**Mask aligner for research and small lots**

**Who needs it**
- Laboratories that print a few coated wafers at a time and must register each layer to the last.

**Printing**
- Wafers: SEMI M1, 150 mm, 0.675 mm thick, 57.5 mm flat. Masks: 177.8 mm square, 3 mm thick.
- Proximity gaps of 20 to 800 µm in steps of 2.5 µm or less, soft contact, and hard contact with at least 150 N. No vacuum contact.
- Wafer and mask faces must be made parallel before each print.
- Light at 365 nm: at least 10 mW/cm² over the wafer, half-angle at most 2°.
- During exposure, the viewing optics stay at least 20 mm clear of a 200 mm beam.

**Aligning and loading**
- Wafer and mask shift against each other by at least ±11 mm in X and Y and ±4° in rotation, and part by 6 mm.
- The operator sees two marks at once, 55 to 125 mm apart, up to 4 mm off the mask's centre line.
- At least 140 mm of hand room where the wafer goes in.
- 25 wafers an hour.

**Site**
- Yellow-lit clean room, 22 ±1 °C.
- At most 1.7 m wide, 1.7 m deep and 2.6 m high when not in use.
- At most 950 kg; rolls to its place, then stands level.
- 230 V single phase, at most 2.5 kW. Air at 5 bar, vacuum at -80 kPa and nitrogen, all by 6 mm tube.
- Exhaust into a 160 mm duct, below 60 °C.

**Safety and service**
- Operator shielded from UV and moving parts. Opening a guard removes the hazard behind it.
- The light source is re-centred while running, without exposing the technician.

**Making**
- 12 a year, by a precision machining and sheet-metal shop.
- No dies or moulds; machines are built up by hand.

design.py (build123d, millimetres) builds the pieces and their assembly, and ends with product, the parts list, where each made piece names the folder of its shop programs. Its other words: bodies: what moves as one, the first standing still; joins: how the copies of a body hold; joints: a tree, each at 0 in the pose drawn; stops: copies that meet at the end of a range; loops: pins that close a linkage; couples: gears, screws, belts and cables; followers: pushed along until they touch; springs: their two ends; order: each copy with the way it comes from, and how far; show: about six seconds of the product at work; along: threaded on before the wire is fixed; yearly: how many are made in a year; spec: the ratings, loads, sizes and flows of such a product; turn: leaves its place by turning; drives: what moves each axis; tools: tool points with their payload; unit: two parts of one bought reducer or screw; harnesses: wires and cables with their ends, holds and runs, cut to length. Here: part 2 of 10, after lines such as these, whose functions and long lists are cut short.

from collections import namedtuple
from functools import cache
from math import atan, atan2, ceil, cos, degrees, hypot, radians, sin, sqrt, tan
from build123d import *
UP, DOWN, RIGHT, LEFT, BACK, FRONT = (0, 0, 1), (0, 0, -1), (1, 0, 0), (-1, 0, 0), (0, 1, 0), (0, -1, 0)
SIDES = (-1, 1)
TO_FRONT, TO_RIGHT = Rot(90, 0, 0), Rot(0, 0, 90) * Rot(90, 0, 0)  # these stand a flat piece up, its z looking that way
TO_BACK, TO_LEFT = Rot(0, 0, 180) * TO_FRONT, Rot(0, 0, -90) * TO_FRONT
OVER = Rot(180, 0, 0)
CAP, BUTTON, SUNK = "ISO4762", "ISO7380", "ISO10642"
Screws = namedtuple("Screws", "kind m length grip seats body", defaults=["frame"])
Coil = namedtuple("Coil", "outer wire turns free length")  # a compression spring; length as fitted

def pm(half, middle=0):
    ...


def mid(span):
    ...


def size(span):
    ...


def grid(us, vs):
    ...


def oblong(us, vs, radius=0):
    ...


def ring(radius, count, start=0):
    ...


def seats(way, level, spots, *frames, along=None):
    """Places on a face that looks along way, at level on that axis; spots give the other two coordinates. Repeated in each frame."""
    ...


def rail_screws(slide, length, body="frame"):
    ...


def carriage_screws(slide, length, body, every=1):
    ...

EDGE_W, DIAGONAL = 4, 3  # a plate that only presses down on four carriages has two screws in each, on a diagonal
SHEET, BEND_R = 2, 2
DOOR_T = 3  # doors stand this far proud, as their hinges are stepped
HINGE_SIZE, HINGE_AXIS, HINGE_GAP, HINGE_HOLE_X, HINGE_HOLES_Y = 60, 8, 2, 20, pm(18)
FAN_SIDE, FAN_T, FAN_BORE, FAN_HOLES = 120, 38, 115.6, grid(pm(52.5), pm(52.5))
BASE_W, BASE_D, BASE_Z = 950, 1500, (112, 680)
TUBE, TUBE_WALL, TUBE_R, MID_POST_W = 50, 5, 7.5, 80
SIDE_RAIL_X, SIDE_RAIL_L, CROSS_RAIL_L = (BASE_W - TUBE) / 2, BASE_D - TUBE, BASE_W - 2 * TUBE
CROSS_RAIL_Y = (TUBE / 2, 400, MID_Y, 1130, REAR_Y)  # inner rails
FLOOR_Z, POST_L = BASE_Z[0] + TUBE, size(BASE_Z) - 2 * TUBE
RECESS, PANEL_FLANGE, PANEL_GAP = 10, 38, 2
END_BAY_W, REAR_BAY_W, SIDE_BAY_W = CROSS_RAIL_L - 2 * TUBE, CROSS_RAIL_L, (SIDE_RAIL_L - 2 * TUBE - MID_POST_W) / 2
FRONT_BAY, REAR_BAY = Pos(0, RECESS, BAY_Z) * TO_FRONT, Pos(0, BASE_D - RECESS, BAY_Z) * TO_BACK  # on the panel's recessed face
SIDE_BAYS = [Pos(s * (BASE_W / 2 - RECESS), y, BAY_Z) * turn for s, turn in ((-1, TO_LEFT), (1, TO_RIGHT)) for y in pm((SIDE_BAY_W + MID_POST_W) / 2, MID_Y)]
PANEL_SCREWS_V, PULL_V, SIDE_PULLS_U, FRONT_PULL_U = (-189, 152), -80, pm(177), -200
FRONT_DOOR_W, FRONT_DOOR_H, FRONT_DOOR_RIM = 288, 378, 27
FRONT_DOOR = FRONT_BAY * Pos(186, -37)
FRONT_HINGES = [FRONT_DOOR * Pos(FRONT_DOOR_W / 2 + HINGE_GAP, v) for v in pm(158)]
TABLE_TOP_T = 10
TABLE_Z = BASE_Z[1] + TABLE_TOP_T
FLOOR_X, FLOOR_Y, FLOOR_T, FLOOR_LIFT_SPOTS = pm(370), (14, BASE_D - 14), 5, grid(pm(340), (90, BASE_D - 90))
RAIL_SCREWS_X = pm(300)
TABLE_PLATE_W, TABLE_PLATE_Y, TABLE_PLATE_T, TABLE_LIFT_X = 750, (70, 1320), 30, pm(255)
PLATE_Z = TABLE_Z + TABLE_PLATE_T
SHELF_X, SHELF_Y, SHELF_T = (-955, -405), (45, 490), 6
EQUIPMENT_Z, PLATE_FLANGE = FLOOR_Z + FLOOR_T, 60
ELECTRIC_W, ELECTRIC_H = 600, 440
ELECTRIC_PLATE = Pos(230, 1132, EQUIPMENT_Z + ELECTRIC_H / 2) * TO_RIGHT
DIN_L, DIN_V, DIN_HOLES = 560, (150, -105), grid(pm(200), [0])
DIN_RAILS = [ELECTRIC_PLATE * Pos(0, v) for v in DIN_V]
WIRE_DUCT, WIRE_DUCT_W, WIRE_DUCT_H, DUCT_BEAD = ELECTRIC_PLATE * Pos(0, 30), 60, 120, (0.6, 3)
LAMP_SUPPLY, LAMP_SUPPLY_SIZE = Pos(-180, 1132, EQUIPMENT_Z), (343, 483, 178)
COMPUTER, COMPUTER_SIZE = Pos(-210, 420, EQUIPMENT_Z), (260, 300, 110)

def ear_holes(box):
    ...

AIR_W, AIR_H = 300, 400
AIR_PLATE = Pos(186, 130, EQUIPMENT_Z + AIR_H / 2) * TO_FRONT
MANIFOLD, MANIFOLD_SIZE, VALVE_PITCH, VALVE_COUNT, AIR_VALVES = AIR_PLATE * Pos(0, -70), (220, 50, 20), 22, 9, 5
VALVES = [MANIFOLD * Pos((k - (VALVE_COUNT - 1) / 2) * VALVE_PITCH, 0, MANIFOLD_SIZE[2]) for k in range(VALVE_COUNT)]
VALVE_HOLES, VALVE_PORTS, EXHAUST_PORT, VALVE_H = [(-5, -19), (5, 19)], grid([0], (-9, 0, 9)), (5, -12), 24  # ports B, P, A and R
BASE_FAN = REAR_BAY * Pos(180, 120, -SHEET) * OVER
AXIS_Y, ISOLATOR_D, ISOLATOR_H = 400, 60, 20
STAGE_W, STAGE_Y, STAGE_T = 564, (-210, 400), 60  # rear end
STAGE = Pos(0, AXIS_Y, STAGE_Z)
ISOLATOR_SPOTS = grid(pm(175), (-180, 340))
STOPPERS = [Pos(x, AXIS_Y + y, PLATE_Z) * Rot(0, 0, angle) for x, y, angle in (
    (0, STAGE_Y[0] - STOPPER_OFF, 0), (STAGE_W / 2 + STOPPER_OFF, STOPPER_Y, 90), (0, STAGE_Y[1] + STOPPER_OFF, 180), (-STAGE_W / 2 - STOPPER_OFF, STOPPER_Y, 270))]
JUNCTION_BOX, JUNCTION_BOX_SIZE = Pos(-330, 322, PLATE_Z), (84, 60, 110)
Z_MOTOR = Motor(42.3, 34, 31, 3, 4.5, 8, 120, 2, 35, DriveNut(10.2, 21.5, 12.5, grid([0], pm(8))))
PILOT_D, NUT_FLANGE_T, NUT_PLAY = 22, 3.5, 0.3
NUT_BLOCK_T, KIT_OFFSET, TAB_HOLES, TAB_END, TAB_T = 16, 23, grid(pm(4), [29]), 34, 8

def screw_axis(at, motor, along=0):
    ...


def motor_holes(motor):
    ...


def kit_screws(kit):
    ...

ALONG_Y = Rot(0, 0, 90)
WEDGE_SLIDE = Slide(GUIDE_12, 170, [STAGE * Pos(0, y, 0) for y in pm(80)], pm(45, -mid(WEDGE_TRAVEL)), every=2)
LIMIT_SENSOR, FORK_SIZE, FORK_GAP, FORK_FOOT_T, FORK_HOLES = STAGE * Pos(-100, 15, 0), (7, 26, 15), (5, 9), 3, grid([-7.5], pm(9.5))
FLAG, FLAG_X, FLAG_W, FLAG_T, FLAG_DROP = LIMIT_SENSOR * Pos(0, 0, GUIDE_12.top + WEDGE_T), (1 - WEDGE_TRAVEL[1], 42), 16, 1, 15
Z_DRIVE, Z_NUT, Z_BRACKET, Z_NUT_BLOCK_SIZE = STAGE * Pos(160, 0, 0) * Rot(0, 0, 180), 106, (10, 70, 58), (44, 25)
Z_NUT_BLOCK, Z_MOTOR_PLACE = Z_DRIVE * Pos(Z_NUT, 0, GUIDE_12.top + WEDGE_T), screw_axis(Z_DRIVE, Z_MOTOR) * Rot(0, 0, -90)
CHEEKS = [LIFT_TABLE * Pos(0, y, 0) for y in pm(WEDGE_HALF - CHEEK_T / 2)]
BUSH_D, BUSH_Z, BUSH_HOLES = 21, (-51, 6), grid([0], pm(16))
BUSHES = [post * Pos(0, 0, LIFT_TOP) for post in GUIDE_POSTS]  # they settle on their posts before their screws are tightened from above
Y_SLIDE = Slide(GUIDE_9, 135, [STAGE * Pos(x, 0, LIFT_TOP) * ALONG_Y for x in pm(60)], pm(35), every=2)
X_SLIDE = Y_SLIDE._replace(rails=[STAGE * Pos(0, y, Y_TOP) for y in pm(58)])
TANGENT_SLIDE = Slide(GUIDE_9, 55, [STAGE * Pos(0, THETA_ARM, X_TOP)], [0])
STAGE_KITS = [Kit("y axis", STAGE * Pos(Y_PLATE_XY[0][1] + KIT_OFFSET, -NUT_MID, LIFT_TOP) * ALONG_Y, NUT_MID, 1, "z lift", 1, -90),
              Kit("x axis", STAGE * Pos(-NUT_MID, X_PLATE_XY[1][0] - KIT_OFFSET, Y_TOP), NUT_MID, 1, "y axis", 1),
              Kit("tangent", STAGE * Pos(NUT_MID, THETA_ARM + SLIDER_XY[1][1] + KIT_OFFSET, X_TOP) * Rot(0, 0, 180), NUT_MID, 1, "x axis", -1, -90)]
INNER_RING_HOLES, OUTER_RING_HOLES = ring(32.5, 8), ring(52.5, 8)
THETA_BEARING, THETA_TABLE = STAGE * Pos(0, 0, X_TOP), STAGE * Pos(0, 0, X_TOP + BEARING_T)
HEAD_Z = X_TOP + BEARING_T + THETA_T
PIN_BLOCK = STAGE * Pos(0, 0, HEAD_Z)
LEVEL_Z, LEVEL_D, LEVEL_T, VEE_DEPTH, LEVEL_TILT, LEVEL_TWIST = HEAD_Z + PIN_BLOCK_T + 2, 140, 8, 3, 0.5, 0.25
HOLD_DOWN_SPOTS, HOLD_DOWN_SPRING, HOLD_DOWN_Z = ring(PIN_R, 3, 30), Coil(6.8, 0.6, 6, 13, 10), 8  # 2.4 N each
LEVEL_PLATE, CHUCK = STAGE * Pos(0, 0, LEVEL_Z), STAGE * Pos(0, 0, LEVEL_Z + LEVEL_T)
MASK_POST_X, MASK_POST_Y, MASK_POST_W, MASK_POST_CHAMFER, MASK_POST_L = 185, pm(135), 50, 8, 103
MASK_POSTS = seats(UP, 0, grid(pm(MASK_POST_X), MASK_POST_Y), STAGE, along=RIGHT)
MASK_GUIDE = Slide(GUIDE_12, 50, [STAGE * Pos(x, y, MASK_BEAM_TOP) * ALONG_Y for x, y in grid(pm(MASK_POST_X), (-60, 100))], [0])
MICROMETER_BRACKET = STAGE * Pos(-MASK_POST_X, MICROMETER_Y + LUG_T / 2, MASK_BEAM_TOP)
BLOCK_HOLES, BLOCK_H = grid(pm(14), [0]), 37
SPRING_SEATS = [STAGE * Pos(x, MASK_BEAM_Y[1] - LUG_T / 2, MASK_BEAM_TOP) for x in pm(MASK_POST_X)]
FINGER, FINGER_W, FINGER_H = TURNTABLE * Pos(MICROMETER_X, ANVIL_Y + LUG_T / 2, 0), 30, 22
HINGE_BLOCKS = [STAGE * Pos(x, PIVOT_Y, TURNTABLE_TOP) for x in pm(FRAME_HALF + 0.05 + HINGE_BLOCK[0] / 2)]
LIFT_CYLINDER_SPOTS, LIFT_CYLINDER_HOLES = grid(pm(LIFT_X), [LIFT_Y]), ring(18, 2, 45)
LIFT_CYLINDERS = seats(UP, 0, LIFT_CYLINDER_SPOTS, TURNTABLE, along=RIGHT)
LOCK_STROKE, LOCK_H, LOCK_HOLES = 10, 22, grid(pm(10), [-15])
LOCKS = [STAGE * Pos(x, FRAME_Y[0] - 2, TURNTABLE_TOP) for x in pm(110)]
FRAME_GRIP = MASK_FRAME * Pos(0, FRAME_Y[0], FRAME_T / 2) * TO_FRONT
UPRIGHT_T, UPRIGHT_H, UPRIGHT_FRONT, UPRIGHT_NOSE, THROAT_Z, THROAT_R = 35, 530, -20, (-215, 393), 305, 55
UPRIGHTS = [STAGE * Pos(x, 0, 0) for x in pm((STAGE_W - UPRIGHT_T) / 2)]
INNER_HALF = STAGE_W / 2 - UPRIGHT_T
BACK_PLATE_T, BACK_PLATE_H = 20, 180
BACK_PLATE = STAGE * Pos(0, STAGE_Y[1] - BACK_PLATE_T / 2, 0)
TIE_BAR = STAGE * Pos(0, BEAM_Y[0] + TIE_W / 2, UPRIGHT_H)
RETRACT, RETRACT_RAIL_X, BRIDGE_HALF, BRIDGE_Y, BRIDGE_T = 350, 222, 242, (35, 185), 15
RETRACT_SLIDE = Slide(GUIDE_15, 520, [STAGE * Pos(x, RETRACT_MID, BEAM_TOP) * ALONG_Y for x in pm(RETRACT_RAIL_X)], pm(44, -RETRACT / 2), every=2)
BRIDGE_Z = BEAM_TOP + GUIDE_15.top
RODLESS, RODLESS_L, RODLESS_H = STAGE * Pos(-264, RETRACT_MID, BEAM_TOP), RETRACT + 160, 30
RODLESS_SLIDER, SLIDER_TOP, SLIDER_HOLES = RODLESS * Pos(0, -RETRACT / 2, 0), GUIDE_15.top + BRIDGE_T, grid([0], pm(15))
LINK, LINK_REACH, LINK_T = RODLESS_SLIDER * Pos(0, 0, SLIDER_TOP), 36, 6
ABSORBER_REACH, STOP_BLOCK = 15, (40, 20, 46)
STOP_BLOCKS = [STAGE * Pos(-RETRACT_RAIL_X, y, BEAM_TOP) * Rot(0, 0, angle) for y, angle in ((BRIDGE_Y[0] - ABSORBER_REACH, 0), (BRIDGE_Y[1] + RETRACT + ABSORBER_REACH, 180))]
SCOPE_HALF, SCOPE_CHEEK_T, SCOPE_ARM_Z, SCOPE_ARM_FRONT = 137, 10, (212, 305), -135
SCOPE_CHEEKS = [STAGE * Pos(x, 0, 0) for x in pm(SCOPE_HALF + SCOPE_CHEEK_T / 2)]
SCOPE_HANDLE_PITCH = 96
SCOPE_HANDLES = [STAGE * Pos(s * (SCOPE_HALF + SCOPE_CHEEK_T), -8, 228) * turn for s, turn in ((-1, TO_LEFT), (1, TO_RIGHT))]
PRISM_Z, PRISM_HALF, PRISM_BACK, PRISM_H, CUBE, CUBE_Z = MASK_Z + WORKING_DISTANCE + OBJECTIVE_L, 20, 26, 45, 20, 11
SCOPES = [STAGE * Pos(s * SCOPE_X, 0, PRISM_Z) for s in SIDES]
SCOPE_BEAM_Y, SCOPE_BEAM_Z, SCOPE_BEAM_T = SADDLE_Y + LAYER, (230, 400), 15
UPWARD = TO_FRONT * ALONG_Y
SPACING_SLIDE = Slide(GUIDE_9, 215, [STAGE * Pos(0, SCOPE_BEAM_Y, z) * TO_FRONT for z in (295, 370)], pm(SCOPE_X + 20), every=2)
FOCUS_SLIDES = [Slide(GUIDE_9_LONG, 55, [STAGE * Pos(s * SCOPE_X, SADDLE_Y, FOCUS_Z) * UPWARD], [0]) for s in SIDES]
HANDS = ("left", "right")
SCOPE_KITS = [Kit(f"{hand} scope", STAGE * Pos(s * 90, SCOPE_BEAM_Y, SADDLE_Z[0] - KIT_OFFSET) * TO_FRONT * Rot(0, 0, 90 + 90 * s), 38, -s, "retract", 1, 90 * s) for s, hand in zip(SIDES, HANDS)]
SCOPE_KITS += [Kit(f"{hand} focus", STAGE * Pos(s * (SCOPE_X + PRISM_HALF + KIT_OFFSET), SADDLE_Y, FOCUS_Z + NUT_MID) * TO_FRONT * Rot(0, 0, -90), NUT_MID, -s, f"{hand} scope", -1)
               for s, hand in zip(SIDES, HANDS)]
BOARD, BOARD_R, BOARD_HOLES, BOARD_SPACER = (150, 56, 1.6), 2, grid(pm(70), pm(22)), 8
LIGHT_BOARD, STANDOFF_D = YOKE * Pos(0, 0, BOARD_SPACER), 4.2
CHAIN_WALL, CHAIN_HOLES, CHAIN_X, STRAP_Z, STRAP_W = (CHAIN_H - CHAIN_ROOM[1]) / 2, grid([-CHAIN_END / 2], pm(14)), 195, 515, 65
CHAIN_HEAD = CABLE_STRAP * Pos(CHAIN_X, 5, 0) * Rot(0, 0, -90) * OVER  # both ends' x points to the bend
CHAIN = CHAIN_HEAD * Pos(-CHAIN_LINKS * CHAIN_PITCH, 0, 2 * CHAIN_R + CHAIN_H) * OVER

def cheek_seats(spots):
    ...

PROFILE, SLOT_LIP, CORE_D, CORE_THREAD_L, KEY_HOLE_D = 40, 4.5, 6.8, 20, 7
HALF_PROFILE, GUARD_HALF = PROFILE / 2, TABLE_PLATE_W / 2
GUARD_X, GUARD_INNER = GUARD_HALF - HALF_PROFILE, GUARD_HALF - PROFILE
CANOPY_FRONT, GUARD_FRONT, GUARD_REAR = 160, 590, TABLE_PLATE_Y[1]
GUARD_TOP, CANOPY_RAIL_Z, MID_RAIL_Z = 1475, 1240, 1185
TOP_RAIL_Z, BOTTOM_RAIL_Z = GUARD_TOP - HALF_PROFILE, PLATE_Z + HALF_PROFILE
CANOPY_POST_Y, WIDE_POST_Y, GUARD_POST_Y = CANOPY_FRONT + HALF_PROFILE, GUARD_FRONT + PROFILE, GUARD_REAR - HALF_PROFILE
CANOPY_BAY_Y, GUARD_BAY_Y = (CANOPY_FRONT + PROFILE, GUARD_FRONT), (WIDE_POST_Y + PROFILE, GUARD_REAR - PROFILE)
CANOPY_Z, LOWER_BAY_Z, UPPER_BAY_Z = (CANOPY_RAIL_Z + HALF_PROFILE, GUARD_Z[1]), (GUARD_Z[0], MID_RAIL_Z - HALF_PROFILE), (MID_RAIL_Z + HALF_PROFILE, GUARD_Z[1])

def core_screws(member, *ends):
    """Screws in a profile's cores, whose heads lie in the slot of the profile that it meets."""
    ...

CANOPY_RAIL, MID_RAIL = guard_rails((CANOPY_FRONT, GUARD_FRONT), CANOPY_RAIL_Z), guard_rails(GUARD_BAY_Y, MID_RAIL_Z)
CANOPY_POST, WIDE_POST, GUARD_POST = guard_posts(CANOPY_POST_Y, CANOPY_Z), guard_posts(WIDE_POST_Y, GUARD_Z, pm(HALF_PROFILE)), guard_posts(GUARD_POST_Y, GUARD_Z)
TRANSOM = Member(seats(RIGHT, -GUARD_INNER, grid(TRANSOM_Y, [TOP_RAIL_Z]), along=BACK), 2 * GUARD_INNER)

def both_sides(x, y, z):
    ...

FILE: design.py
CLEAT_W, CLEAT_Z, CLEAT_T = 110, (-28, PROFILE), 10
CLEATS = [place for y in (GUARD_FRONT + CLEAT_W / 2, 1105) for place in both_sides(GUARD_HALF, y, PLATE_Z)]
KNEE_LEG, KNEE_W, KNEE_T, KNEE_HOLE = 50, 36, 6, 32
KNEES = seats(UP, CANOPY_RAIL_Z - HALF_PROFILE, grid(pm(GUARD_X), [GUARD_FRONT]), along=RIGHT)
DECK_FRONT, DECK_T, DECK_HOLE_D = 620, 15, 50
DECK, DECK_Z = Pos(0, DECK_FRONT, GUARD_TOP), GUARD_TOP + DECK_T
DECK_HOLE = Pos(-196, 1180, DECK_Z)
RISER, RISER_W, RISER_H, RISER_FOOT = Pos(-230, 1132, PLATE_Z), 90, GUARD_TOP - PLATE_Z, 25  # leads the lamp house's cables from the table to the deck

# An infill closes a bay: its places lie on its inner face, and blocks hold it along the two edges that are width long.
Infill = namedtuple("Infill", "places width height blocks")
PANE_T, BLOCK_REACH, BLOCK_SCREW = 5, 15, 12


def side_infill(ys, zs, blocks):
    return Infill(both_sides(GUARD_X + BLOCK_REACH, mid(ys), mid(zs)), size(ys), size(zs), blocks)


def infill_seats(*infills):
    return [seat for infill in infills for seat in seats(UP, 0, grid(infill.blocks, pm(infill.height / 2 - BLOCK_SCREW)), *infill.places)]


LOWER_GUARD, UPPER_GUARD = (side_infill(GUARD_BAY_Y, zs, (-275, 0, 275)) for zs in (LOWER_BAY_Z, UPPER_BAY_Z))
SIDE_PANE = side_infill(CANOPY_BAY_Y, CANOPY_Z, pm(140))
PANE_HOLE_D, PANE_HOLE = 11, (-110, -55)
TOP_PANE = Infill([Pos(0, mid((CANOPY_BAY_Y[0], DECK_FRONT)), TOP_RAIL_Z + BLOCK_REACH) * ALONG_Y], DECK_FRONT - CANOPY_BAY_Y[0], 2 * GUARD_INNER, pm(130))
REAR_GUARD = Infill([Pos(0, GUARD_POST_Y + BLOCK_REACH, mid((PLATE_Z, GUARD_TOP))) * TO_BACK * ALONG_Y], GUARD_TOP - PLATE_Z, 2 * GUARD_INNER, pm(260))
PANEL_BLOCKS = [place for infill in (LOWER_GUARD, UPPER_GUARD, REAR_GUARD, SIDE_PANE, TOP_PANE) for way, along in ((BACK, LEFT), (FRONT, RIGHT))
                for place in seats(way, -way[1] * infill.height / 2, grid(infill.blocks, [-BLOCK_REACH]), *infill.places, along=along)]
BEAM_HOLE_D = 300
HAND_HOLE, HAND_HOLE_SIZE = Pos(0, GUARD_POST_Y + BLOCK_REACH, 1385) * TO_BACK, (160, 90)  # to the lamp's three knobs
SWITCH_WAY_X = GUARD_INNER - 20
SWITCH_WAYS = seats(UP, GUARD_TOP, grid(pm(SWITCH_WAY_X), [350]), along=BACK)

CANOPY_DOOR_X, CANOPY_DOOR_H, CANOPY_DOOR_Y, STRAP_T = (1, GUARD_INNER - HINGE_GAP), size(CANOPY_Z) - 4, CANOPY_FRONT - DOOR_T, 4
DOOR_BACK = CANOPY_DOOR_Y + PANE_T
CANOPY_DOORS, DOOR_STRAPS = ([Pos(0, y, mid(CANOPY_Z)) * turn for turn in (TO_BACK, TO_FRONT)] for y in (DOOR_BACK - PANE_T / 2, DOOR_BACK + STRAP_T / 2))


def on_door_axis(s, z):
    return Pos(s * GUARD_INNER, CANOPY_FRONT, z) * TO_FRONT * Rot(0, 0, 90 - 90 * s)


CANOPY_HINGES = [on_door_axis(s, z) for s in SIDES for z in (1300, 1365)]
LEVER_Z, LEVER_H, LEVER_T, LEVER_L = 1416, 28, 10, 35
SWITCH_LEVERS = [on_door_axis(s, LEVER_Z) for s in SIDES]
SWITCH_W, SWITCH_H, SWITCH_HEAD, SWITCH_END, SWITCH_HOLES_Y, SWITCH_SHAFT_D = 52, 40, 17, 108, (63, 98), 6
HINGE_SWITCHES = [Pos(s * GUARD_INNER, CANOPY_FRONT - HINGE_AXIS, GUARD_TOP) for s in SIDES]
DOOR_HANDLE_PITCH = 96
DOOR_HANDLES = [Pos(x, CANOPY_DOOR_Y, 1338) * UPWARD for x in pm(20)]
DOOR_STOP_W, DOOR_STOP_Z, DOOR_STOP_T = 22, (-27, 38), 7
DOOR_STOPS = [Pos(x, CANOPY_DOOR_Y, CANOPY_Z[1]) * TO_FRONT for x in pm(280)]
CATCH_X, CATCH_H, STRIKE_T = pm(85), 16, 3
CATCHES, STRIKES = [Pos(x, CANOPY_POST_Y, CANOPY_Z[1]) for x in CATCH_X], seats(BACK, DOOR_BACK, grid(CATCH_X, [CANOPY_Z[1] - 10]))


def canopy_door_screws(k):
    door, inner = f"{HANDS[k]} door", DOOR_T - PANE_T
    return {f"{door} hinges": Screws(BUTTON, 4, 12, PANE_T + 3, seats(UP, inner, grid([-HINGE_HOLE_X], HINGE_HOLES_Y), *CANOPY_HINGES[2 * k:2 * k + 2]), door),
            f"{door} lever": Screws(BUTTON, 4, 20, PANE_T + LEVER_T, seats(UP, inner, grid((-28, -15), [0]), SWITCH_LEVERS[k]), door),
            f"{door} stop": Screws(BUTTON, 4, 16, PANE_T + DOOR_STOP_T, seats(UP, -PANE_T, grid([0], (-21, -10)), DOOR_STOPS[k]), door),
            f"{door} handle": Screws(BUTTON, 4, 12, PANE_T, seats(DOWN, 0, grid(pm(DOOR_HANDLE_PITCH / 2), [0]), DOOR_HANDLES[k]), door),
            f"{door} strike": Screws(BUTTON, 4, 8, PANE_T, [STRIKES[k] * OVER], door)}


PROFILE_JOINTS = ("canopy rails", "mid rails", "canopy posts", "wide posts", "guard posts", "transoms")
SLOT_SCREWS = {4: ("canopy hinges", "hinge switches", "catches"), 6: ("cleats", "knees", "deck", "arm bracket")}  # these go into hammer nuts

# ---------------------------------------------------------------- lamp house
HOUSE_W, HOUSE_Y, HOUSE_TOP, HOUSE_KNEE_Z, HOUSE_RIDGE_Y, HOUSE_FLANGE, SKIRT_H = 470, (660, 1270), 2270, 1950, 980, 25, 40
HOUSE_LINE = [(HOUSE_Y[0], DECK_Z), (HOUSE_Y[0], HOUSE_KNEE_Z), (HOUSE_RIDGE_Y, HOUSE_TOP), (HOUSE_Y[1], HOUSE_TOP), (HOUSE_Y[1], DECK_Z)]
HOUSE_RUNS = [(hypot(b[0] - a[0], b[1] - a[1]), degrees(atan2(b[1] - a[1], b[0] - a[0]))) for a, b in zip(HOUSE_LINE, HOUSE_LINE[1:])]  # length, angle
HOUSE_SHEETS = [Pos(0, *corner) * Rot(angle, 0, 0) for corner, (_, angle) in zip(HOUSE_LINE, HOUSE_RUNS)]
HOUSE_SIDE_X = HOUSE_W / 2 - SHEET
HOUSE_SIDES = [Pos(x, HOUSE_Y[0], DECK_Z) * TO_RIGHT for x in (SHEET - HOUSE_SIDE_X, HOUSE_SIDE_X)]
SKIRTS, SKIRT_FOOT = both_sides(HOUSE_SIDE_X, mid(HOUSE_Y), DECK_Z), 22
LAMP_BASE_T, SHELL_PLAY = 15, 3  # the shell stands on the deck, clear of the optics' base
LAMP_BASE_HALF = HOUSE_SIDE_X - SHEET - SHELL_PLAY
LAMP_BASE, BENCH_Z = Pos(0, mid(HOUSE_Y), DECK_Z), DECK_Z + LAMP_BASE_T
LAMP_Y, PORT_D, DUCT_D, PORT_H = 1120, 200, 160, 10
PORT, LAMP_FAN = Pos(0, LAMP_Y, HOUSE_TOP), Pos(0, LAMP_Y, HOUSE_TOP - SHEET) * OVER
HATCH_H, HATCH_T = 90, 12
HATCH = Pos(0, HOUSE_Y[1], HOUSE_TOP - HATCH_H / 2) * TO_BACK

LAMP_DOOR_W, LAMP_DOOR_H, LAMP_DOOR_CUT, DOOR_LAP = 480, 487, (150, 160), 14
LAMP_DOOR = Pos(HOUSE_SIDE_X, 727, 1578) * TO_RIGHT
LAMP_DOOR_LINE = [(0, 0), (LAMP_DOOR_W, 0), (LAMP_DOOR_W, LAMP_DOOR_H), (LAMP_DOOR_CUT[0], LAMP_DOOR_H), (0, LAMP_DOOR_H - LAMP_DOOR_CUT[1])]
LAMP_HINGES = [LAMP_DOOR * Pos(LAMP_DOOR_W + HINGE_GAP, v) for v in pm(178, LAMP_DOOR_H / 2)]
HINGE_STRIP, HINGE_STRIP_L = LAMP_DOOR * Pos(LAMP_DOOR_W + HINGE_GAP + HINGE_HOLE_X, LAMP_DOOR_H / 2, -SHEET), 430  # inside the wall
LAMP_LATCHES, LAMP_LEVER = [LAMP_DOOR * Pos(-11, v) for v in (42, 258)], oblong((-10, 52), pm(9), 4)
LAMP_HANDLE, LAMP_HANDLE_PITCH = LAMP_DOOR * Pos(75, 213, DOOR_T) * ALONG_Y, 72
TRAP_W, TRAP_H, TRAP_DEPTH, GRILLE_V = 226, 372, 20, 115
LIGHT_TRAP = LAMP_DOOR * Pos(252, 233, DOOR_T + TRAP_DEPTH)

HOOD_W, HOOD_FRONT, HOOD_Z, HOOD_LIP, HOOD_FLANGE, HOOD_PLATE_T = 380, 222, (1508, 1838), 30, 15, 5
HOOD_L, HOOD_RISE, HOOD_INNER = HOUSE_Y[0] - HOOD_FRONT, size(HOOD_Z) - HOOD_LIP, HOOD_W / 2 - 2 * SHEET
HOOD = Pos(0, HOOD_FRONT, HOOD_Z[0])
HOOD_SLOPE, HOOD_SLOPE_L = HOOD * Pos(0, 0, HOOD_LIP) * Rot(45, 0, 0), HOOD_RISE * sqrt(2)
HOOD_BACK = HOOD * Pos(0, HOOD_L, 0) * TO_FRONT
LID_W, LID_L, LID_T, LID_TILT_SPOTS = 340, 380, 3, grid(pm(131), (47, 348))
LID_KNOB, LARGE_CELL = HOOD_SLOPE * Pos(0, 388, LID_T), (pm(139), (38, 370))
CELL_D, CELL_H, COLLIMATOR, LENS_CUSHION = 370, 30, (280, 6, 28, 6), (275, 3)
LENS_CELL, CUSHION_T, LENS_CLEAR_D = Pos(0, AXIS_Y, HOOD_Z[0]), 0.8 * LENS_CUSHION[1], 269

# the light's way inside
ARC_Z, UPPER_BEAM_Z, INTEGRATOR_Y = 1700, 2100, 880
MIRROR, LARGE_MIRROR, MIRROR_CELL_T, TILT_SPRING, MOUNT_T = (140, 190, 6), (220, 270, 6), 12, Coil(9, 1.2, 6, 19.5, 15), 10
CELL_LIP, GLASS_PLAY = 3, 0.5  # each glass lies by its weight on the lip of a pocket, with room to grow; dabs of silicone steady it
CELL_BACK = CELL_LIP - MIRROR_CELL_T
MOUNT_FACE = CELL_BACK - TILT_SPRING.length
LOWER_BEAM_Z = HOOD_Z[0] + HOOD_LIP + AXIS_Y - HOOD_FRONT + MOUNT_FACE * sqrt(2)
MIRRORS = [Pos(0, y, z) * Rot(angle, 0, 0) * Pos(0, shift, 0)  # the first is centred on the footprint of the narrowing beam
           for y, z, angle, shift in ((LAMP_Y, UPPER_BEAM_Z, 135, -16), (INTEGRATOR_Y, UPPER_BEAM_Z, 225, 0), (INTEGRATOR_Y, LOWER_BEAM_Z, 45, 0))]
MIRROR_CELLS = [*MIRRORS[:2], MIRRORS[2] * Pos(0, 0, -MIRROR[2]) * OVER]  # the third mirror faces up, so its cell is turned over
LAST_MIRROR = Pos(0, AXIS_Y, LOWER_BEAM_Z) * Rot(225, 0, 0)
CELL_HALF, TILT_X, FORK_INSIDE = (90, 101), 81, (66, -68)
TILT_SPOTS = [(-TILT_X, -60), (-TILT_X, 60), (TILT_X, 0)]  # the heads lie beside the glass, in reach from the door; they are set cold, by a laser in the lamp's socket
HEAT_DUMP, DUMP_L, DUMP_NECK, FIN_T, FIN_H, FIN_PITCH, FIN_COUNT = Pos(0, LAMP_Y, 2175), 160, 36, 3, 30, 12, 13  # takes the 200 W that pass the first mirror, in the fan's draught
BEAM_WINDOW, WINDOW_HALF = Pos(0, HOUSE_Y[0], LOWER_BEAM_Z) * TO_FRONT, 100
SPINE_X, SPINE_T, SPINE_Y, SPINE_TOP, SPINE_CUT = -150, 12, (790, 1260), 2225, 155
SPINE = Pos(SPINE_X, SPINE_Y[0], BENCH_Z) * TO_RIGHT
COLLECTOR_AXES, COLLECTOR_T, COLLECTOR_DEPTH, COLLECTOR_HOLE_D, COLLECTOR_RIM_D = (180, 425), 1.5, 110, 60, 276
COLLECTOR_Z = ARC_Z - COLLECTOR_AXES[1] + round(sqrt(COLLECTOR_AXES[1] ** 2 - COLLECTOR_AXES[0] ** 2))
COLLECTOR, LAMP_SHELF = Pos(0, LAMP_Y, COLLECTOR_Z), Pos(0, LAMP_Y, COLLECTOR_Z + COLLECTOR_DEPTH)
PILLARS, PILLAR_L = seats(UP, BENCH_Z, grid([125], pm(125, LAMP_Y))), COLLECTOR_Z + COLLECTOR_DEPTH - MOUNT_T - BENCH_Z
LAMP, LAMP_HALF, LAMP_STUD, SOCKET_H, INSULATOR_H = Pos(0, LAMP_Y, ARC_Z), 110, 12, 24, 40
LAMP_FOOT = LAMP * Pos(0, 0, -LAMP_HALF - SOCKET_H - INSULATOR_H - MOUNT_T)
# Three fine screws draw the foot down on springs, and are turned under the deck while the lamp burns. A turn of the second moves the arc 1.1 in x,
# of the third 1.1 in y, of all three 0.5 in z; the range is 3 each way.
LAMP_KNOB_SPOTS, LAMP_KNOB_D, LAMP_KNOB_L, LAMP_THREAD = [(-40, 40), (40, 40), (-40, -40)], 20, 38, (5, 0.5)
LAMP_KNOBS, LAMP_SPRINGS = seats(UP, DECK_Z - ARC_Z, LAMP_KNOB_SPOTS, LAMP), seats(DOWN, 0, LAMP_KNOB_SPOTS, LAMP_FOOT)
# A blower feeds an upright duct, whose two nozzles blow 14 m/s at the lamp's bases and past its bulb.
AIR_DUCT, AIR_DUCT_XY, AIR_DUCT_H, AIR_BORE, AIR_BORE_L, NOZZLE_D = Pos(0, LAMP_Y, BENCH_Z) * Rot(0, 0, -30) * Pos(207, 0, 0), ((-30, 20), pm(20)), 330, 28, 318, 18
NOZZLES = seats(LEFT, AIR_DUCT_XY[0][0], grid([0], pm(LAMP_HALF, ARC_Z - BENCH_Z)))
BLOWER, BLOWER_D, BLOWER_T, BLOWER_AXIS, BLOWER_HOLES = AIR_DUCT * Pos(AIR_DUCT_XY[0][0], 0, 0), 94, 33, (-50, 27), [(-12, 65), (-88, -11)]
ANODE_POST = Pos(SPINE_X, 1195, 1895) * TO_RIGHT  # outside the beam; bare braid in ceramic beads goes on from here
HEAT_SINK_H, RING_T = 39, 1
LAMP_LUGS = seats(LEFT, -18, [(0, -LAMP_HALF - SOCKET_H / 2)], LAMP, along=FRONT) + seats(UP, LAMP_HALF + HEAT_SINK_H, [(0, 0)], LAMP, along=LEFT)
STUD_FLANGE_T = 3
EARTH_STUDS = [*seats(UP, EQUIPMENT_Z, [(130, 1330)], along=BACK), *seats(BACK, BACK_PLATE_T / 2, [(-40, 90)], BACK_PLATE, along=DOWN),
               *seats(LEFT, SPINE_X - SPINE_T, [(1130, 1600)], along=DOWN)]
WELD_STUDS = [("Rear panel-1", *seats(DOWN, -SHEET, [(-200, 60)], REAR_BAY, along=BACK)),  # earth studs on sheet
              *[("House back-1", seat) for seat in seats(FRONT, HOUSE_Y[1] - SHEET, grid([175], (1660, 1740)), along=DOWN)],
              ("Lamp door-1", *seats(DOWN, 0, [(LAMP_DOOR_W - 50, 162)], LAMP_DOOR, along=FRONT))]
IGNITER, IGNITER_SIZE = Pos(-100, LAMP_Y, BENCH_Z), (70, 140, 70)
OPTIC_SHELF, OPTIC_SHELF_XY = Pos(0, INTEGRATOR_Y, 1960), ((SPINE_X, 115), (-55, 90))
SLEEVE_Z, SLEEVE_D, FLY_EYE_D, FLY_EYE_L, FIELD_LENS, RETAINER_THREAD = (-35, 20), 64, 55, 40, (55, 4, 6, 3), (57, 1)
SLEEVE_LEDGE, RETAINER_CUSHION, RETAINER_CUSHION_T = 2, (52, 1.5), 1.2  # lens and fly eye lie between two squeezed O-rings
FLY_EYE = OPTIC_SHELF * Pos(0, 0, SLEEVE_Z[0] + SLEEVE_LEDGE + RETAINER_CUSHION_T + FIELD_LENS[1])
SHUTTER_ARM, SHUTTER_SWING, SHUTTER_D, SHUTTER_Z, BLADE_T, HUB_H, SOLENOID_HOLES = 80, 55, 64, 26, 1, 14, grid([0], pm(18))
SOLENOID, SHUTTER = OPTIC_SHELF * Pos(SHUTTER_ARM, 0, -MOUNT_T), OPTIC_SHELF * Pos(SHUTTER_ARM, 0, SHUTTER_Z)
SET_SCREW_L, SHAFT_FLAT = 8, 2.5
SET_SCREWS = seats(RIGHT, SHAFT_FLAT + SET_SCREW_L, [(0, -HUB_H / 2)], SHUTTER) + seats(FRONT, -FLY_EYE_D / 2 - SET_SCREW_L, [(0, 10)], FLY_EYE)
BAFFLE, BAFFLE_X, BAFFLE_FOOT = Pos(0, INTEGRATOR_Y + OPTIC_SHELF_XY[1][1], BENCH_Z), (SPINE_X + 1, LAMP_BASE_HALF), 25
DOOR_SWITCHES = [BAFFLE * Pos(HOUSE_SIDE_X, 0, 350) * TO_FRONT, Pos(SPINE_X, HOUSE_Y[1], 2205) * TO_RIGHT]  # lamp door, hatch
DOOR_SWITCH_HOLES, SWITCH_MAGNETS, MAGNET_STEM = grid([-40], pm(10)), seats(LEFT, 0, [(0, 9)], *DOOR_SWITCHES), 3
THERMOSTAT, PHOTODIODES = HEAT_DUMP * Pos(-100, 0, MOUNT_T), seats(RIGHT, SPINE_X, grid(pm(15, INTEGRATOR_Y), [1820]), along=DOWN)
PROBE_STEM, PROBE_REACH, LIGHT_PIPE_D = SPINE_T + 3, -SPINE_X - 25, 5  # the tips lie in the fringe of the beam

# ---------------------------------------------------------------- console and monitors
CONSOLE_W, CONSOLE_D, CONSOLE_H, CONSOLE_KNEE, CONSOLE_RAKE, CONSOLE_FLOOR_T, CONSOLE_SPACER = 380, 410, 345, 155, 77, 5, (20, 5.5, 8)
CONSOLE = Pos(-752, 60, TABLE_Z + SHELF_T + CONSOLE_SPACER[2])
CONSOLE_LINE = [(CONSOLE_D, 0), (CONSOLE_D, CONSOLE_H), (CONSOLE_RAKE, CONSOLE_H), (0, CONSOLE_KNEE), (0, 0)]
CONSOLE_SIDES = [CONSOLE * Pos(x, 0, 0) * TO_RIGHT for x in (SHEET - CONSOLE_W / 2, CONSOLE_W / 2)]
CONSOLE_FEET = seats(DOWN, 0, grid(pm(160), (40, CONSOLE_D - 40)), CONSOLE)
COVER_LINE, COVER_SCREWS = [(32, 35), (380, 35), (380, 312), (98, 312), (32, 149)], [(40, 43), (372, 43), (372, 304), (104, 304)]
CONSOLE_PULL = CONSOLE_SIDES[1] * Pos(223, 199, SHEET)
DESK = CONSOLE * Pos(0, CONSOLE_RAKE / 2, (CONSOLE_KNEE + CONSOLE_H) / 2) * Rot(degrees(atan((CONSOLE_H - CONSOLE_KNEE) / CONSOLE_RAKE)), 0, 0)
TOUCH_PANEL, TOUCH_BEZEL, TOUCH_CUT, TOUCH_SCREEN, TOUCH_HOLES = DESK * Pos(-75, 0), (180, 135, 8), (160, 115), (116, 87), grid(pm(85), pm(62))
STOP_BUTTON, STOP_TRAVEL, LAMP_BUTTON = DESK * Pos(101, -35), 5, DESK * Pos(108, 46)
SERVICE_PORT, SERVICE_PORT_SIZE, SERVICE_HOLES = CONSOLE * Pos(-78, 0, 70) * TO_FRONT, (90, 103, 20), grid([0], pm(43))
CONSOLE_GLAND = CONSOLE * Pos(140, CONSOLE_D, 80) * TO_BACK
INSTRUMENT_Y, METER_SIZE, TIMER_SIZE, DIMMER_SIZE = 85, (91, 95, 205), (165, 95, 205), (55, 72, 145)  # width, height, depth
METER, TIMER, DIMMER = (CONSOLE * Pos(x, INSTRUMENT_Y, CONSOLE_H + box[1] / 2) * TO_FRONT for x, box in ((-128, METER_SIZE), (4, TIMER_SIZE), (145, DIMMER_SIZE)))
METER_SCREEN, TIMER_SCREEN, SCREEN_T = (75, 79), (145, 79), 2

MONITOR_SIZE, MONITOR_SCREEN, MONITOR_PITCH, VESA_75 = (290, 224, 35), (211, 158), 292, grid(pm(37.5), pm(37.5))
MONITOR_X, MONITOR_Z, BAR_T, BAR_H = -760, 1425, 6, 100
ARM_SIDE, ARM_Z, ARM_REACH, ARM_SWING, ARM_PIN_R = 40, 1340, 60, 60, 20  # the pivot is greased, and its screw takes thread lock
WAVE_WASHER_D, WAVE_WASHER_BORE, WAVE_WASHER_T, WAVE_WASHER_H, WAVES = 24, 13, 1.2, 3.1, 3  # DIN 137 B M12 at its working height; free, it is 5 high
ARM = Pos(-GUARD_HALF - ARM_REACH, CANOPY_POST_Y, ARM_Z)
ARM_BRACKET_Z, ARM_BRACKET_T, ARM_BRACKET_W = (-75, 60), 10, 40
ARM_PIN, ARM_PIN_D, ARM_PIN_Z = ARM * Rot(0, 0, ARM_SWING / 2) * Pos(-ARM_PIN_R, 0, 0), 10, (-14, 10)
MONITOR_BAR = Pos(MONITOR_X, CANOPY_POST_Y - ARM_SIDE / 2, MONITOR_Z) * TO_FRONT
MONITORS = [MONITOR_BAR * Pos(u, 0, BAR_T + MONITOR_SIZE[2]) for u in pm(MONITOR_PITCH / 2)]

# ---------------------------------------------------------------- screw sets: each one places its screws and cuts their holes
SCREWS = {
    "floor": Screws(BUTTON, 5, 10, FLOOR_T, seats(UP, FLOOR_Z, grid(RAIL_SCREWS_X, CROSS_RAIL_Y[::4]))),
    "table top": Screws(SUNK, 5, 16, TABLE_TOP_T, seats(UP, BASE_Z[1], grid(RAIL_SCREWS_X, CROSS_RAIL_Y[::4]) + grid(pm(SIDE_RAIL_X), (270, 1280)))),
    "table plate": Screws(CAP, 10, 30, 19, seats(UP, TABLE_Z, grid(pm(235), (310, 860, 1270)))),
    "shelf": Screws(BUTTON, 6, 16, SHELF_T, seats(UP, TABLE_Z, grid([SHELF_X[1] - 12], (80, 200, 320, 460)))),
    "front panel": Screws(BUTTON, 5, 10, SHEET, seats(UP, RECESS, grid(pm((END_BAY_W + TUBE) / 2), PANEL_SCREWS_V), FRONT_BAY)),
    "side panels": Screws(BUTTON, 5, 10, SHEET, seats(UP, RECESS, grid(pm((SIDE_BAY_W + TUBE) / 2), PANEL_SCREWS_V), *SIDE_BAYS)),
    "rear panel": Screws(BUTTON, 5, 10, SHEET, seats(UP, RECESS, grid(pm((REAR_BAY_W + TUBE) / 2), PANEL_SCREWS_V), REAR_BAY)),
    "front hinges": Screws(BUTTON, 4, 10, 3 + SHEET, seats(UP, -SHEET, grid([HINGE_HOLE_X], HINGE_HOLES_Y), *FRONT_HINGES)),
    "front door": Screws(BUTTON, 4, 6, 3, seats(UP, DOOR_T, grid([-HINGE_HOLE_X], HINGE_HOLES_Y), *FRONT_HINGES), "front door"),
    "door infill": Screws(BUTTON, 3, 6, DOOR_T, seats(UP, 0, grid(pm(FRONT_DOOR_W / 2 - 20), [0]) + grid([0], pm(FRONT_DOOR_H / 2 - 20)), FRONT_DOOR), "front door"),
    "electric plate": Screws(BUTTON, 5, 8, SHEET, seats(BACK, -ELECTRIC_H / 2, grid((-260, 60, 260), [-35]), ELECTRIC_PLATE)),
    "din rails": Screws(BUTTON, 4, 8, 1 + SHEET, seats(UP, -SHEET, DIN_HOLES, *DIN_RAILS)),
    "wire duct": Screws(BUTTON, 4, 8, 2 + SHEET, seats(UP, -SHEET, DIN_HOLES, WIRE_DUCT)),
    "lamp supply": Screws(BUTTON, 5, 10, 3, seats(UP, 0, ear_holes(LAMP_SUPPLY_SIZE), LAMP_SUPPLY)),
    "computer": Screws(BUTTON, 5, 10, 3, seats(UP, 0, ear_holes(COMPUTER_SIZE), COMPUTER)),
    "air plate": Screws(BUTTON, 5, 8, SHEET, seats(BACK, -AIR_H / 2, grid(pm(120), [-35]), AIR_PLATE)),
    "manifold": Screws(BUTTON, 5, 12, SHEET, seats(DOWN, 0, [(-102, 16), (102, -16)], MANIFOLD)),
    "valves": Screws(CAP, 3, 30, VALVE_H, seats(UP, 0, VALVE_HOLES, *VALVES)),
    "base fan": Screws(BUTTON, 4, 8, SHEET, seats(DOWN, 0, FAN_HOLES, BASE_FAN)),
    "stoppers": Screws(CAP, 8, 70, 55, seats(UP, 0, grid(pm(22), [0]), *STOPPERS)),
    "junction box": Screws(BUTTON, 5, 12, 3, seats(UP, 0, ear_holes(JUNCTION_BOX_SIZE), JUNCTION_BOX)),
    "isolators": Screws(CAP, 10, 60, 48, seats(UP, -STAGE_T, ISOLATOR_SPOTS, STAGE)),
    "wedge rails": rail_screws(WEDGE_SLIDE, 10),
    "wedge": carriage_screws(WEDGE_SLIDE, 8, "wedge", DIAGONAL),
    "limit sensor": Screws(BUTTON, 3, 8, FORK_FOOT_T, seats(UP, 0, FORK_HOLES, LIMIT_SENSOR)),
    "flag": Screws(BUTTON, 3, 6, FLAG_T, seats(UP, 0, grid((24, 36), [10]), FLAG), "wedge"),
    "z bracket": Screws(CAP, 4, 30, 22, seats(UP, 0, grid([Z_BRACKET[0] / 2], pm(29)), Z_DRIVE)),
    "z motor": Screws(CAP, 3, 14, Z_BRACKET[0], seats(UP, 0, motor_holes(Z_MOTOR), screw_axis(Z_DRIVE, Z_MOTOR))),
    "z nut": Screws(CAP, 3, 10, NUT_FLANGE_T, seats(DOWN, -NUT_BLOCK_T / 2, Z_MOTOR.nut.holes, screw_axis(Z_DRIVE, Z_MOTOR, Z_NUT)), "wedge"),
    "z nut block": Screws(CAP, 4, 25, 18, seats(UP, 0, grid([0], pm(16)), Z_NUT_BLOCK), "wedge"),
    "cheeks": Screws(CAP, 4, 16, 7, seats(UP, 0, grid((-70, 20), [0]), *CHEEKS), "z lift"),
    "bushes": Screws(CAP, 4, 16, 6, seats(UP, 0, BUSH_HOLES, *BUSHES), "z lift"),
    "y rails": rail_screws(Y_SLIDE, 10, "z lift"),
    "y plate": carriage_screws(Y_SLIDE, 6, "y axis", DIAGONAL),
    "x rails": rail_screws(X_SLIDE, 10, "y axis"),
    "x plate": carriage_screws(X_SLIDE, 6, "x axis", DIAGONAL),
    "tangent rail": rail_screws(TANGENT_SLIDE, 10, "x axis"),
    "slider": carriage_screws(TANGENT_SLIDE, 6, "tangent"),
    **{name: s for kit in STAGE_KITS for name, s in kit_screws(kit).items()},
    "theta bearing": Screws(CAP, 5, 16, 9.6, seats(UP, 0, OUTER_RING_HOLES, THETA_BEARING), "x axis"),
    "theta table": Screws(CAP, 5, 16, 6.5, seats(UP, 0, INNER_RING_HOLES, THETA_TABLE), "theta"),
    "pin block": Screws(CAP, 4, 20, 13, seats(UP, 0, ring(60, 3), PIN_BLOCK), "theta"),
    "hold down": Screws(CAP, 4, 20, LEVEL_Z - HEAD_Z - HOLD_DOWN_Z, seats(DOWN, 0, HOLD_DOWN_SPOTS, LEVEL_PLATE), "level"),
    "chuck": Screws(CAP, 3, 10, 4, seats(UP, 0, ring(53, 3, 60), CHUCK), "level"),
    "mask posts": Screws(CAP, 10, 65, 47, seats(DOWN, 0, [(0, 0)], *MASK_POSTS)),
    "mask beams": Screws(CAP, 8, 20, 6, seats(UP, MASK_POST_L, [(0, 0)], *MASK_POSTS)),
    "mask rails": rail_screws(MASK_GUIDE, 10),
    "mask slide": carriage_screws(MASK_GUIDE, 20, "mask y"),
    "micrometer bracket": Screws(CAP, 5, 40, 30, seats(UP, 0, BLOCK_HOLES, MICROMETER_BRACKET)),
    "spring seats": Screws(CAP, 5, 40, 30, seats(UP, 0, BLOCK_HOLES, *SPRING_SEATS)),
    "finger": Screws(CAP, 4, 16, 7, seats(UP, 0, grid(pm(10), [0]), FINGER), "mask theta"),
    "hinge blocks": Screws(CAP, 5, 25, 15, seats(UP, 0, grid([0], pm(13)), *HINGE_BLOCKS), "mask theta"),
    "lift cylinders": Screws(CAP, 5, 16, 6.5, seats(UP, 0, LIFT_CYLINDER_HOLES, *LIFT_CYLINDERS), "mask theta"),
    "locks": Screws(CAP, 4, 25, 17, seats(UP, 0, LOCK_HOLES, *LOCKS), "mask theta"),
    "frame grip": Screws(CAP, 4, 20, 12, seats(UP, 0, grid(pm(18), [0]), FRAME_GRIP), "mask frame"),
    "uprights": Screws(CAP, 10, 65, 47, seats(DOWN, 0, grid([0], (-2, 250, 370)), *UPRIGHTS)),
    "back plate": Screws(CAP, 8, 50, UPRIGHT_T, [seat for way in (LEFT, RIGHT) for seat in seats(way, way[0] * INNER_HALF, grid([0], (40, 150)), BACK_PLATE)]),
    "top beams": Screws(CAP, 8, 30, 15, seats(UP, UPRIGHT_H, grid([0], (-150, 110, 370)), *UPRIGHTS)),
    "tie bar": Screws(CAP, 6, 25, 13, seats(DOWN, 0, grid(pm(225), [0]), TIE_BAR)),
    "retract rails": rail_screws(RETRACT_SLIDE, 20),
    "rodless": Screws(CAP, 5, 40, RODLESS_H, seats(UP, 0, grid([0], pm(RODLESS_L / 2 - 15)), RODLESS)),
    "stop blocks": Screws(CAP, 5, 40, 30, seats(UP, 0, grid(pm(13), [-STOP_BLOCK[1] / 2]), *STOP_BLOCKS)),
    "bridge": carriage_screws(RETRACT_SLIDE, 12, "retract", DIAGONAL),
    "link": Screws(CAP, 5, 12, LINK_T, seats(UP, 0, SLIDER_HOLES, LINK, LINK * Pos(LINK_REACH, 0, 0)), "retract"),
    "scope cheeks": Screws(CAP, 5, 20, 9, seats(UP, BRIDGE_Z, grid([0], (55, 165)), *SCOPE_CHEEKS), "retract"),
    "scope beam": Screws(CAP, 5, 20, SCOPE_CHEEK_T, cheek_seats(grid([SCOPE_BEAM_Y + SCOPE_BEAM_T / 2], (240, 385))), "retract"),
    "nose": Screws(CAP, 5, 20, SCOPE_CHEEK_T, cheek_seats(grid([-125], (222, 262))), "retract"),
    "scope handles": Screws(CAP, 4, 16, SCOPE_CHEEK_T, seats(DOWN, 0, grid(pm(SCOPE_HANDLE_PITCH / 2), [0]), *SCOPE_HANDLES), "retract"),
    "yoke": Screws(BUTTON, 4, 10, SHEET, [seat * Pos(0, 0, SCOPE_CHEEK_T) for seat in cheek_seats(grid((-108, -82), [293]))], "retract"),
    "light board": Screws(BUTTON, 3, 6, BOARD[2], seats(UP, 0, BOARD_HOLES, LIGHT_BOARD), "retract"),

    "cable strap": Screws(BUTTON, 4, 10, SHEET, seats(BACK, BRIDGE_Y[1], [(0, STRAP_Z + 18)], *SCOPE_CHEEKS), "retract"),
    "chain head": Screws(BUTTON, 4, 6, CHAIN_WALL, seats(UP, 0, CHAIN_HOLES, CHAIN_HEAD), "retract"),
    "chain": Screws(BUTTON, 4, 6, CHAIN_WALL, seats(UP, 0, CHAIN_HOLES, CHAIN)),
    "chain tray": Screws(BUTTON, 5, 12, SHEET, seats(FRONT, INNER_HALF - CHAIN_X, grid((0, 160), [36]), CHAIN)),
    "spacing rails": rail_screws(SPACING_SLIDE, 10, "retract"),
    **{f"{hand} saddle": carriage_screws(SPACING_SLIDE._replace(carriages=[x]), 6, f"{hand} scope") for hand, x in zip(HANDS, SPACING_SLIDE.carriages)},
    **{f"{hand} focus rail": rail_screws(slide, 10, f"{hand} scope") for hand, slide in zip(HANDS, FOCUS_SLIDES)},
    **{f"{hand} focus plate": carriage_screws(slide, 6, f"{hand} focus") for hand, slide in zip(HANDS, FOCUS_SLIDES)},
    **{f"{hand} prism block": Screws(CAP, 3, 10, 4.5, seats(BACK, PRISM_BACK, grid(pm(15), (23, 39)), scope), f"{hand} focus") for hand, scope in zip(HANDS, SCOPES)},
    **{name: s for kit in SCOPE_KITS for name, s in kit_screws(kit).items()},
    "canopy rails": core_screws(CANOPY_RAIL, UP),
    "mid rails": core_screws(MID_RAIL, DOWN, UP),
    "canopy posts": core_screws(CANOPY_POST, DOWN, UP),
    "wide posts": core_screws(WIDE_POST, DOWN, UP),
    "guard posts": core_screws(GUARD_POST, DOWN, UP),
    "transoms": core_screws(TRANSOM, DOWN, UP),
    "frame feet": Screws(BUTTON, 6, 20, CLEAT_T, seats(UP, 0, grid(pm(35), [-TABLE_PLATE_T / 2]), *CLEATS)),
    "cleats": Screws(BUTTON, 6, 20, CLEAT_T, seats(UP, 0, grid(pm(35), [HALF_PROFILE]), *CLEATS, along=RIGHT)),
    "knees": Screws(BUTTON, 6, 16, KNEE_T, seats(DOWN, 0, [(0, -KNEE_HOLE)], *KNEES, along=BACK) + seats(FRONT, 0, [(0, -KNEE_HOLE)], *KNEES, along=UP)),
    "deck": Screws(CAP, 6, 16, 6.5, seats(UP, GUARD_TOP, grid(pm(GUARD_X), (740, 970, 1200)), along=BACK)),
    "riser foot": Screws(BUTTON, 5, 12, SHEET, seats(UP, 0, grid(pm(30), [-15]), RISER)),
    "riser head": Screws(BUTTON, 5, 12, SHEET, seats(DOWN, RISER_H, [(20, -15)], RISER)),
    "guard panels": Screws(BUTTON, 4, 10, SHEET, infill_seats(LOWER_GUARD, UPPER_GUARD, REAR_GUARD)),
    "panes": Screws(BUTTON, 4, 12, PANE_T, infill_seats(SIDE_PANE, TOP_PANE)),
    "canopy hinges": Screws(BUTTON, 4, 12, 3, seats(UP, 0, grid([HINGE_HOLE_X], HINGE_HOLES_Y), *CANOPY_HINGES, along=BACK)),
    "hinge switches": Screws(CAP, 4, 25, 15.5, [seat for s, place in zip(SIDES, HINGE_SWITCHES) for seat in seats(UP, 0, grid([s * HALF_PROFILE], SWITCH_HOLES_Y), place, along=BACK)]),
    "catches": Screws(CAP, 4, 25, CATCH_H, seats(DOWN, 0, [(0, 0)], *CATCHES, along=RIGHT)),
    **canopy_door_screws(0),
    **canopy_door_screws(1),
    "lamp base": Screws(CAP, 8, 20, 6, seats(UP, 0, grid(pm(200), pm(270)), LAMP_BASE)),
    "house": Screws(BUTTON, 5, 12, SHEET, seats(BACK, 0, grid((-250, 0, 250), [SKIRT_FOOT - 8]), *SKIRTS)),
    "port": Screws(BUTTON, 4, 10, SHEET, seats(DOWN, 0, ring((PORT_D + DUCT_D) / 4, 3, 90), PORT)),
    "lamp fan": Screws(BUTTON, 4, 8, SHEET, seats(DOWN, 0, FAN_HOLES, LAMP_FAN)),
    "hatch": Screws(CAP, 4, 10, 5.5, seats(UP, 0, grid(pm(190), [0]), HATCH)),
    "lamp hinges": Screws(BUTTON, 4, 10, 3 + SHEET, seats(UP, -SHEET, grid([HINGE_HOLE_X], HINGE_HOLES_Y), *LAMP_HINGES)),
    "lamp door": Screws(BUTTON, 4, 6, 3, seats(UP, DOOR_T, grid([-HINGE_HOLE_X], HINGE_HOLES_Y), *LAMP_HINGES), "lamp door"),
    "lamp handle": Screws(BUTTON, 4, 10, DOOR_T, seats(DOWN, 0, grid(pm(LAMP_HANDLE_PITCH / 2), [0]), LAMP_HANDLE), "lamp door"),
    "hood": Screws(BUTTON, 5, 8, SHEET, seats(DOWN, 0, grid(pm(135), pm(132)), BEAM_WINDOW)),
    "lid": Screws(BUTTON, 4, 8, LID_T, seats(UP, 0, grid(pm(153), [HOOD_SLOPE_L / 2]), HOOD_SLOPE)),
    "lens cell": Screws(CAP, 5, 25, 20, seats(DOWN, 0, ring(165, 4, 45), LENS_CELL)),
    "last tilt": Screws(BUTTON, 5, 25, LID_T + TILT_SPRING.length, seats(UP, -TILT_SPRING.length, LID_TILT_SPOTS, HOOD_SLOPE)),
    **{f"tilt {k}": Screws(CAP, 5, 35, MIRROR_CELL_T + TILT_SPRING.length, seats(UP, MOUNT_FACE, TILT_SPOTS, mirror)) for k, mirror in enumerate(MIRRORS, 1)},
    "heat dump": Screws(CAP, 5, 25, SPINE_T, seats(LEFT, SPINE_X, grid(pm(10), [MOUNT_T / 2]), HEAT_DUMP)),
    "spine": Screws(CAP, 6, 16, 6.5, seats(DOWN, BENCH_Z, grid([SPINE_X - SPINE_T / 2], (815, 1025, 1235)))),
    "mounts": Screws(CAP, 5, 20, SPINE_T, seats(LEFT, SPINE_X, grid(pm(50), [MOUNT_FACE - MOUNT_T / 2]), *MIRRORS)),
    "shelves": Screws(CAP, 5, 20, SPINE_T, seats(LEFT, SPINE_X, grid(pm(115), [-MOUNT_T / 2]), LAMP_SHELF) + seats(LEFT, SPINE_X, grid((-40, 75), [-MOUNT_T / 2]), OPTIC_SHELF)),
    "pillars": Screws(BUTTON, 6, 20, MOUNT_T, seats(UP, PILLAR_L, [(0, 0)], *PILLARS)),
    "collector": Screws(BUTTON, 4, 10, COLLECTOR_T, seats(UP, 0, ring(COLLECTOR_RIM_D / 2 - 6, 3, 45), LAMP_SHELF)),
    "air duct": Screws(CAP, 4, 16, 7, seats(DOWN, 0, grid([15], pm(15)), AIR_DUCT)),
    "blower": Screws(CAP, 4, 40, BLOWER_T, seats(UP, 0, BLOWER_HOLES, BLOWER)),
    "anode post": Screws(BUTTON, 8, 16, 2 * RING_T, [ANODE_POST * Pos(0, 0, INSULATOR_H)]),
    "igniter": Screws(BUTTON, 5, 12, 3, seats(UP, 0, ear_holes(IGNITER_SIZE), IGNITER)),
    "sleeve": Screws(BUTTON, 4, 10, 4, seats(UP, 0, ring(38, 2, 0), OPTIC_SHELF)),
    "solenoid": Screws(CAP, 4, 16, MOUNT_T, seats(UP, 0, SOLENOID_HOLES, SOLENOID)),
    "blade": Screws(BUTTON, 3, 6, BLADE_T, seats(UP, 0, grid([0], pm(7.5)), SHUTTER), "shutter"),
    "baffle": Screws(BUTTON, 4, 10, SHEET, seats(UP, 0, grid((-100, 180), [-15]), BAFFLE) + seats(BACK, OPTIC_SHELF_XY[1][1], [(90, -MOUNT_T / 2)], OPTIC_SHELF)),
    "door switch": Screws(BUTTON, 4, 20, 17, seats(UP, 0, DOOR_SWITCH_HOLES, *DOOR_SWITCHES)),
    "lamp lugs": Screws(BUTTON, 5, 8, RING_T, LAMP_LUGS),
    "console": Screws(CAP, 5, 20, SHELF_T + CONSOLE_SPACER[2], CONSOLE_FEET),
    "console cover": Screws(BUTTON, 3, 6, SHEET, seats(UP, 0, COVER_SCREWS, CONSOLE_SIDES[1])),
    "touch panel": Screws(BUTTON, 3, 6, SHEET, seats(DOWN, 0, TOUCH_HOLES, TOUCH_PANEL)),
    "service port": Screws(BUTTON, 3, 6, SHEET, seats(DOWN, 0, SERVICE_HOLES, SERVICE_PORT)),
    "arm bracket": Screws(BUTTON, 6, 20, ARM_BRACKET_T, seats(LEFT, ARM_REACH, grid([0], (ARM_BRACKET_Z[0] + 10, ARM_BRACKET_Z[1] - 10)), ARM, along=UP)),
    "monitor bar": Screws(SUNK, 6, 16, BAR_T, seats(UP, 0, grid(pm(28), [ARM_Z + ARM_SIDE / 2 - MONITOR_Z]), MONITOR_BAR), "monitor arm"),
    "monitors": Screws(BUTTON, 4, 12, BAR_T, seats(DOWN, -MONITOR_SIZE[2], VESA_75, *MONITORS), "monitor arm"),
}
